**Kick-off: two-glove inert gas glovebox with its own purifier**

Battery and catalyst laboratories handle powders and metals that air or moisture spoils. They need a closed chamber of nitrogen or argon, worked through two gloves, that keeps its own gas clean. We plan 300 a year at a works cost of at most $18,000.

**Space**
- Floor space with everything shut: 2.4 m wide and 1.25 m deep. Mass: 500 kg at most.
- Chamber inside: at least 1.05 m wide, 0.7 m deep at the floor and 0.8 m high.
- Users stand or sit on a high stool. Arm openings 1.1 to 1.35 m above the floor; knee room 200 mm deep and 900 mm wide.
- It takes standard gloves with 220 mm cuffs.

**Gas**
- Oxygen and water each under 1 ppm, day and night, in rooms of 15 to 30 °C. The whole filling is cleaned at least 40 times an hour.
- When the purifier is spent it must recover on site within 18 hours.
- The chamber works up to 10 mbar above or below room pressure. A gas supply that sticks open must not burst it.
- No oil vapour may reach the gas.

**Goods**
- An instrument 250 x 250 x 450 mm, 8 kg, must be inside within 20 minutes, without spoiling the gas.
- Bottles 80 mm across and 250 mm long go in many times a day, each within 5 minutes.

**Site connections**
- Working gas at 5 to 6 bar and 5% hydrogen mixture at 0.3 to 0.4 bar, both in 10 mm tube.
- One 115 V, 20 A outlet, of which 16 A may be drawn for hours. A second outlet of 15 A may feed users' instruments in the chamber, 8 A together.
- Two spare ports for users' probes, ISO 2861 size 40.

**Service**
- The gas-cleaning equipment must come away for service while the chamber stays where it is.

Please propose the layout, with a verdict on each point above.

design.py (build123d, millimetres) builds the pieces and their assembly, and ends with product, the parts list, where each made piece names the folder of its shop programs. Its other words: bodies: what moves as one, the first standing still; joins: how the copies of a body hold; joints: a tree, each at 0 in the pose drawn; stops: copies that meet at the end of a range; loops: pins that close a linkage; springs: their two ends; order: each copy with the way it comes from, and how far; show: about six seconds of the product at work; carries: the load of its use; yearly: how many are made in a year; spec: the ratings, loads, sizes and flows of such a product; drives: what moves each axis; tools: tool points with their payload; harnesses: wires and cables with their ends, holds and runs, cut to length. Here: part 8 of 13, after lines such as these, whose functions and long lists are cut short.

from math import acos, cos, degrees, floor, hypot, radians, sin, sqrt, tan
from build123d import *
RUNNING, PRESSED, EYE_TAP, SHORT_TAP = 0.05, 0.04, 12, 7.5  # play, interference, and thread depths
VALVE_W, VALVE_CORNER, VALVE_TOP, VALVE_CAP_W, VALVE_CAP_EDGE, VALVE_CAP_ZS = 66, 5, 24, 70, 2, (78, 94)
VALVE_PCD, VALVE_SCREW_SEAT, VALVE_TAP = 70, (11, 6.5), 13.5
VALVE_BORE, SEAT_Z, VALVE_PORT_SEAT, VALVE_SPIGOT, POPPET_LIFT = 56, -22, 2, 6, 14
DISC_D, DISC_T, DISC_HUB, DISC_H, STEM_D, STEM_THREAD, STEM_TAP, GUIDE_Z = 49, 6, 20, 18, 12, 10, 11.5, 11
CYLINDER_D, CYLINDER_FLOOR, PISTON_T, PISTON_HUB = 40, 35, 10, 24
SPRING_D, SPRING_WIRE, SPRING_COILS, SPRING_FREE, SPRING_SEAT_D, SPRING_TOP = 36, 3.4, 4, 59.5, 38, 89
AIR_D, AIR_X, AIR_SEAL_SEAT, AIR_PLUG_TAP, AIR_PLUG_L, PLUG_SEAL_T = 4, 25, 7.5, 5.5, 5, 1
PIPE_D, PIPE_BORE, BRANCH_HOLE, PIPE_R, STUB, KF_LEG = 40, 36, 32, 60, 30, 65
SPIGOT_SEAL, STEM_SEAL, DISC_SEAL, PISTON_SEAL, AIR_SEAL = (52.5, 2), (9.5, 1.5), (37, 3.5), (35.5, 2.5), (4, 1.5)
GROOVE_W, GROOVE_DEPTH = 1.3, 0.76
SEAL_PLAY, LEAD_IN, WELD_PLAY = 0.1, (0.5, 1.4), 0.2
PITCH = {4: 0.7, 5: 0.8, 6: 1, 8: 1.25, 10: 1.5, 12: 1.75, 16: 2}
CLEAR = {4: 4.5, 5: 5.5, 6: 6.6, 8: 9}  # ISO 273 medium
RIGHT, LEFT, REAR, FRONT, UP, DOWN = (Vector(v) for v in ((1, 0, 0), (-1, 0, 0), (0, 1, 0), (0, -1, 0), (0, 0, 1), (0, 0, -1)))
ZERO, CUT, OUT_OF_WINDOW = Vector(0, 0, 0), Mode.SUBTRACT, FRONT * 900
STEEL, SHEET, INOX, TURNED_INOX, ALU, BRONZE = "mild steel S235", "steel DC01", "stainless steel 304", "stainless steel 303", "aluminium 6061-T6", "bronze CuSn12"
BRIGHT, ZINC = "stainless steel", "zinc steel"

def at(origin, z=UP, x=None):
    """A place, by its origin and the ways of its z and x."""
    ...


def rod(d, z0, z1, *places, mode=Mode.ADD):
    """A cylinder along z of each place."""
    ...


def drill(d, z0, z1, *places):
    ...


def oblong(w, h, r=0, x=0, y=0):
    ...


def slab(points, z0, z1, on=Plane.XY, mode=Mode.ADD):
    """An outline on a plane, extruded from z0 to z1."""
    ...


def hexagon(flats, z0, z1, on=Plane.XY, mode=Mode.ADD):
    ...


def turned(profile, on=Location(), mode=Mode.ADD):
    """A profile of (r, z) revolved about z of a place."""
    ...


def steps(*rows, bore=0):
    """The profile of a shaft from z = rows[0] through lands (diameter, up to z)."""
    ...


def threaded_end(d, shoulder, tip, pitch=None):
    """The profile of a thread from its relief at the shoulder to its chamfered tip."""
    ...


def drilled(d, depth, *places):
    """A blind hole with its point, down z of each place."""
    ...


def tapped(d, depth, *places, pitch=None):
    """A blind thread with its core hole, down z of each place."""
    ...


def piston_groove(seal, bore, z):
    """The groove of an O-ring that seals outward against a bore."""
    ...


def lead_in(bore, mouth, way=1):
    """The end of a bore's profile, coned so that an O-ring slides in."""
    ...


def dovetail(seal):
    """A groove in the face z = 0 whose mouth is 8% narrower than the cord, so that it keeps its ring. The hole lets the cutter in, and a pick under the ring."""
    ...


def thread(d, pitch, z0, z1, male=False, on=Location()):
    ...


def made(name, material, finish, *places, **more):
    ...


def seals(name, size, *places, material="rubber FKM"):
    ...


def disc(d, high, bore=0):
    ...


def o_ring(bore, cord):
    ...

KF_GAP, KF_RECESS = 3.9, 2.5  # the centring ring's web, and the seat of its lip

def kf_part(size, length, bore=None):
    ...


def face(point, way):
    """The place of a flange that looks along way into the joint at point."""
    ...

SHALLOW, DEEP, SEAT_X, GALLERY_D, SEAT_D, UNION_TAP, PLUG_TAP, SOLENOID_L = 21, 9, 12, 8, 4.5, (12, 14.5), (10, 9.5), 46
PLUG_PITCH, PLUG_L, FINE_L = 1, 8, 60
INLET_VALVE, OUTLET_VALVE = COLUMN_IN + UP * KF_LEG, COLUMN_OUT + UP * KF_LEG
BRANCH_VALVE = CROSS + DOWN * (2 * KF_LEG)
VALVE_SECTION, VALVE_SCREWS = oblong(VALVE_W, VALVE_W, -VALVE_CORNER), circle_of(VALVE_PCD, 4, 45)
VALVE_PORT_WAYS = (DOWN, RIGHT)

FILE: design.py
DISC_Z, PISTON_Z = SEAT_Z + POPPET_LIFT, CYLINDER_FLOOR + AIR_D + POPPET_LIFT
STEM_L, SPRING_L = PISTON_Z - DISC_Z - DISC_H, SPRING_TOP - PISTON_Z - PISTON_T
STEM_SEAL_ZS = [CYLINDER_FLOOR - under - DISC_Z - DISC_H for under in (3, 7)]
AIR_CROSS = at((VALVE_W / 2, 0, CYLINDER_FLOOR + 2.5), RIGHT)
PILOT_SEAT = at((VALVE_CAP_W / 2, 0, sum(VALVE_CAP_ZS) / 2), RIGHT)
PILOT_LEAD, PILOT_AIR = at((0, 0, 46)), at((-11, 0, 10), LEFT)


def valve_blank(stock=0):
    """stock: what is left on bore and seat until the ports are welded on."""
    mouths = [at(way * (VALVE_W / 2), way) for way in VALVE_PORT_WAYS]
    r, (foot, *cone) = VALVE_BORE / 2 - stock, lead_in(VALVE_BORE, VALVE_TOP)
    with BuildPart() as part:
        slab(VALVE_SECTION, -VALVE_W / 2, VALVE_TOP + stock)
        turned([(0, SEAT_Z + stock), (r, SEAT_Z + stock), (r, foot[1] - stock * LEAD_IN[1] / LEAD_IN[0]), *cone], mode=CUT)
        drill(VALVE_BORE + 2 * LEAD_IN[0], VALVE_TOP, VALVE_W)
        drill(PIPE_BORE, -VALVE_W / 4, 0, *mouths)
        drill(PIPE_D + WELD_PLAY, -VALVE_PORT_SEAT, 0, *mouths)
    return part.part


def make_valve_body():
    with BuildPart() as part:
        add(valve_blank())
        tapped(6, VALVE_TAP, *[Pos(x, y, VALVE_TOP) for x, y in VALVE_SCREWS])
    return part.part


def make_valve_port():
    return kf_part(40, KF_LEG - KF_GAP / 2 - VALVE_W / 2 + VALVE_PORT_SEAT)


def make_valve_cylinder():
    top, spigot = VALVE_CAP_ZS[0], VALVE_TOP - VALVE_SPIGOT
    with BuildPart() as part:
        slab(VALVE_SECTION, VALVE_TOP, top)
        turned(steps(GUIDE_Z, (2 * STEM_D, spigot), (VALVE_BORE - SEAL_PLAY, VALVE_TOP)))
        piston_groove(SPIGOT_SEAL, VALVE_BORE, VALVE_TOP - VALVE_SPIGOT / 2)
        turned([(0, CYLINDER_FLOOR), (CYLINDER_D / 2, CYLINDER_FLOOR), *lead_in(CYLINDER_D, top)], mode=CUT)
        turned([(0, CYLINDER_FLOOR), (STEM_D / 2, CYLINDER_FLOOR), *lead_in(STEM_D, GUIDE_Z, -1)], mode=CUT)
        drill(CLEAR[6], VALVE_TOP, top, *VALVE_SCREWS)
        drilled(AIR_D, top - AIR_CROSS.position.Z, Pos(AIR_X, 0, top))
        drill(AIR_SEAL_SEAT, top - GROOVE_DEPTH * AIR_SEAL[1], top, (AIR_X, 0))
        drill(5 - PITCH[5], -VALVE_W / 4, 0, AIR_CROSS)
        drill(5, -AIR_PLUG_TAP, 0, AIR_CROSS)
    return part.part


def make_valve_cap():
    low, high = VALVE_CAP_ZS
    with BuildPart() as part:
        slab(oblong(VALVE_CAP_W, VALVE_CAP_W, 7), low, high)
        fillet(part.edges().group_by(Axis.Z)[-1], VALVE_CAP_EDGE)
        drill(SPRING_SEAT_D, low, SPRING_TOP)
        drill(CLEAR[6], low, high, *VALVE_SCREWS)
        drill(VALVE_SCREW_SEAT[0], high - VALVE_SCREW_SEAT[1], high, *VALVE_SCREWS)
        tapped(*PLUG_TAP, PILOT_SEAT, pitch=PLUG_PITCH)
        drilled(AIR_D, (high - low) / 2, at((AIR_X, 0, low), DOWN))
        drill(AIR_D, 0, VALVE_CAP_W / 2, at((0, 0, (low + SPRING_TOP) / 2), LEFT))  # vents the spring's room
    return part.part


def make_valve_stem():
    r = (STEM_D - RUNNING) / 2
    with BuildPart() as part:
        turned([(0, -STEM_THREAD), *threaded_end(6, 0, -STEM_THREAD)[::-1], (r, 0, -0.5), (r, STEM_L, -0.5), *threaded_end(6, STEM_L, STEM_L + STEM_THREAD), (0, STEM_L + STEM_THREAD)])
        for z in STEM_SEAL_ZS:
            piston_groove(STEM_SEAL, STEM_D, z)
    return part.part


def make_valve_disc():
    with BuildPart() as part:
        turned([(0, 0), (DISC_D / 2, 0), (DISC_D / 2, DISC_T, -1), (DISC_HUB / 2, DISC_T, 2), (DISC_HUB / 2, DISC_H, -0.5), (0, DISC_H)])
        dovetail(DISC_SEAL)
        tapped(6, STEM_TAP, Pos(0, 0, DISC_H))
    return part.part


def make_valve_piston():
    """Its hub guides the spring, and meets the cap when the valve is open."""
    r, top = (CYLINDER_D - SEAL_PLAY) / 2, PISTON_T + SPRING_L
    with BuildPart() as part:
        turned([(0, 0), (r, 0, -0.5), (r, PISTON_T), (PISTON_HUB / 2, PISTON_T), (PISTON_HUB / 2, top, -1), (0, top)])
        piston_groove(PISTON_SEAL, CYLINDER_D, PISTON_T / 2)
        tapped(6, STEM_TAP, at(ZERO, DOWN))
    return part.part


def make_valve_spring():
    return disc(SPRING_D, SPRING_L, SPRING_D - 2 * SPRING_WIRE)


def make_spigot_seal():
    return o_ring(*SPIGOT_SEAL)


def make_stem_seal():
    return o_ring(*STEM_SEAL)


def make_disc_seal():
    return o_ring(*DISC_SEAL)


def make_piston_seal():
    return o_ring(*PISTON_SEAL)


def make_air_seal():
    return o_ring(*AIR_SEAL)


def make_air_plug():
    with BuildPart() as part:
        turned(steps(-AIR_PLUG_L, (5, 0), (8, 2.5)))
        hexagon(2.5, 0, 2.5, mode=CUT)
    return part.part


def make_plug_seal():
    return disc(7.5, PLUG_SEAL_T, 5.2)


def make_pilot_valve():
    with BuildPart() as part:
        rod(PLUG_TAP[0], -PLUG_L, 0)
        slab(oblong(22, 16, 2), 0, 20)
        slab(oblong(26, 20, 3), 20, PILOT_LEAD.position.Z)
        drill(3, -PLUG_L, 12)
        drill(2.5, -11, 0, PILOT_AIR)
    return part.part


VALVE_BODIES = [at(INLET_VALVE, UP, FRONT), at(OUTLET_VALVE, UP, REAR), at(BRANCH_VALVE, DOWN, LEFT)]  # x leads out of the side port
VALVE_HEADS = [body * Rot(0, 0, turn) for body, turn in zip(VALVE_BODIES, (180, 0, 180))]  # x leads to the pilot


def in_valves(*places):
    return [head * where for head in VALVE_HEADS for where in places]


valve_bodies = made("Valve body", ALU, "aluminium", *VALVE_BODIES)
valve_ports = made("Valve port", ALU, "aluminium", *[body * face(way * KF_LEG, way) for body in VALVE_BODIES for way in VALVE_PORT_WAYS])
valve_cylinders = made("Valve cylinder", ALU, "#b9bcbe anodised aluminium", *VALVE_HEADS)
valve_caps = made("Valve cap", ALU, "#1b1b1d anodised aluminium", *VALVE_HEADS)
valve_stems = made("Valve stem", TURNED_INOX, BRIGHT, *in_valves(Pos(0, 0, DISC_Z + DISC_H)),
                   threads=[thread(6, PITCH[6], 0, -STEM_THREAD, True), thread(6, PITCH[6], STEM_L, STEM_L + STEM_THREAD, True)])
valve_discs = made("Valve disc", ALU, "aluminium", *in_valves(Pos(0, 0, DISC_Z)), threads=[thread(6, PITCH[6], DISC_H, DISC_H - STEM_TAP)])
pistons = made("Valve piston", ALU, "aluminium", *in_valves(Pos(0, 0, PISTON_Z)), threads=[thread(6, PITCH[6], 0, STEM_TAP)])
valve_springs = made("Valve spring", "spring steel", ZINC, *in_valves(Pos(0, 0, PISTON_Z + PISTON_T)))
spigot_seals = seals("Spigot seal", SPIGOT_SEAL, *in_valves(Pos(0, 0, VALVE_TOP - VALVE_SPIGOT / 2)))
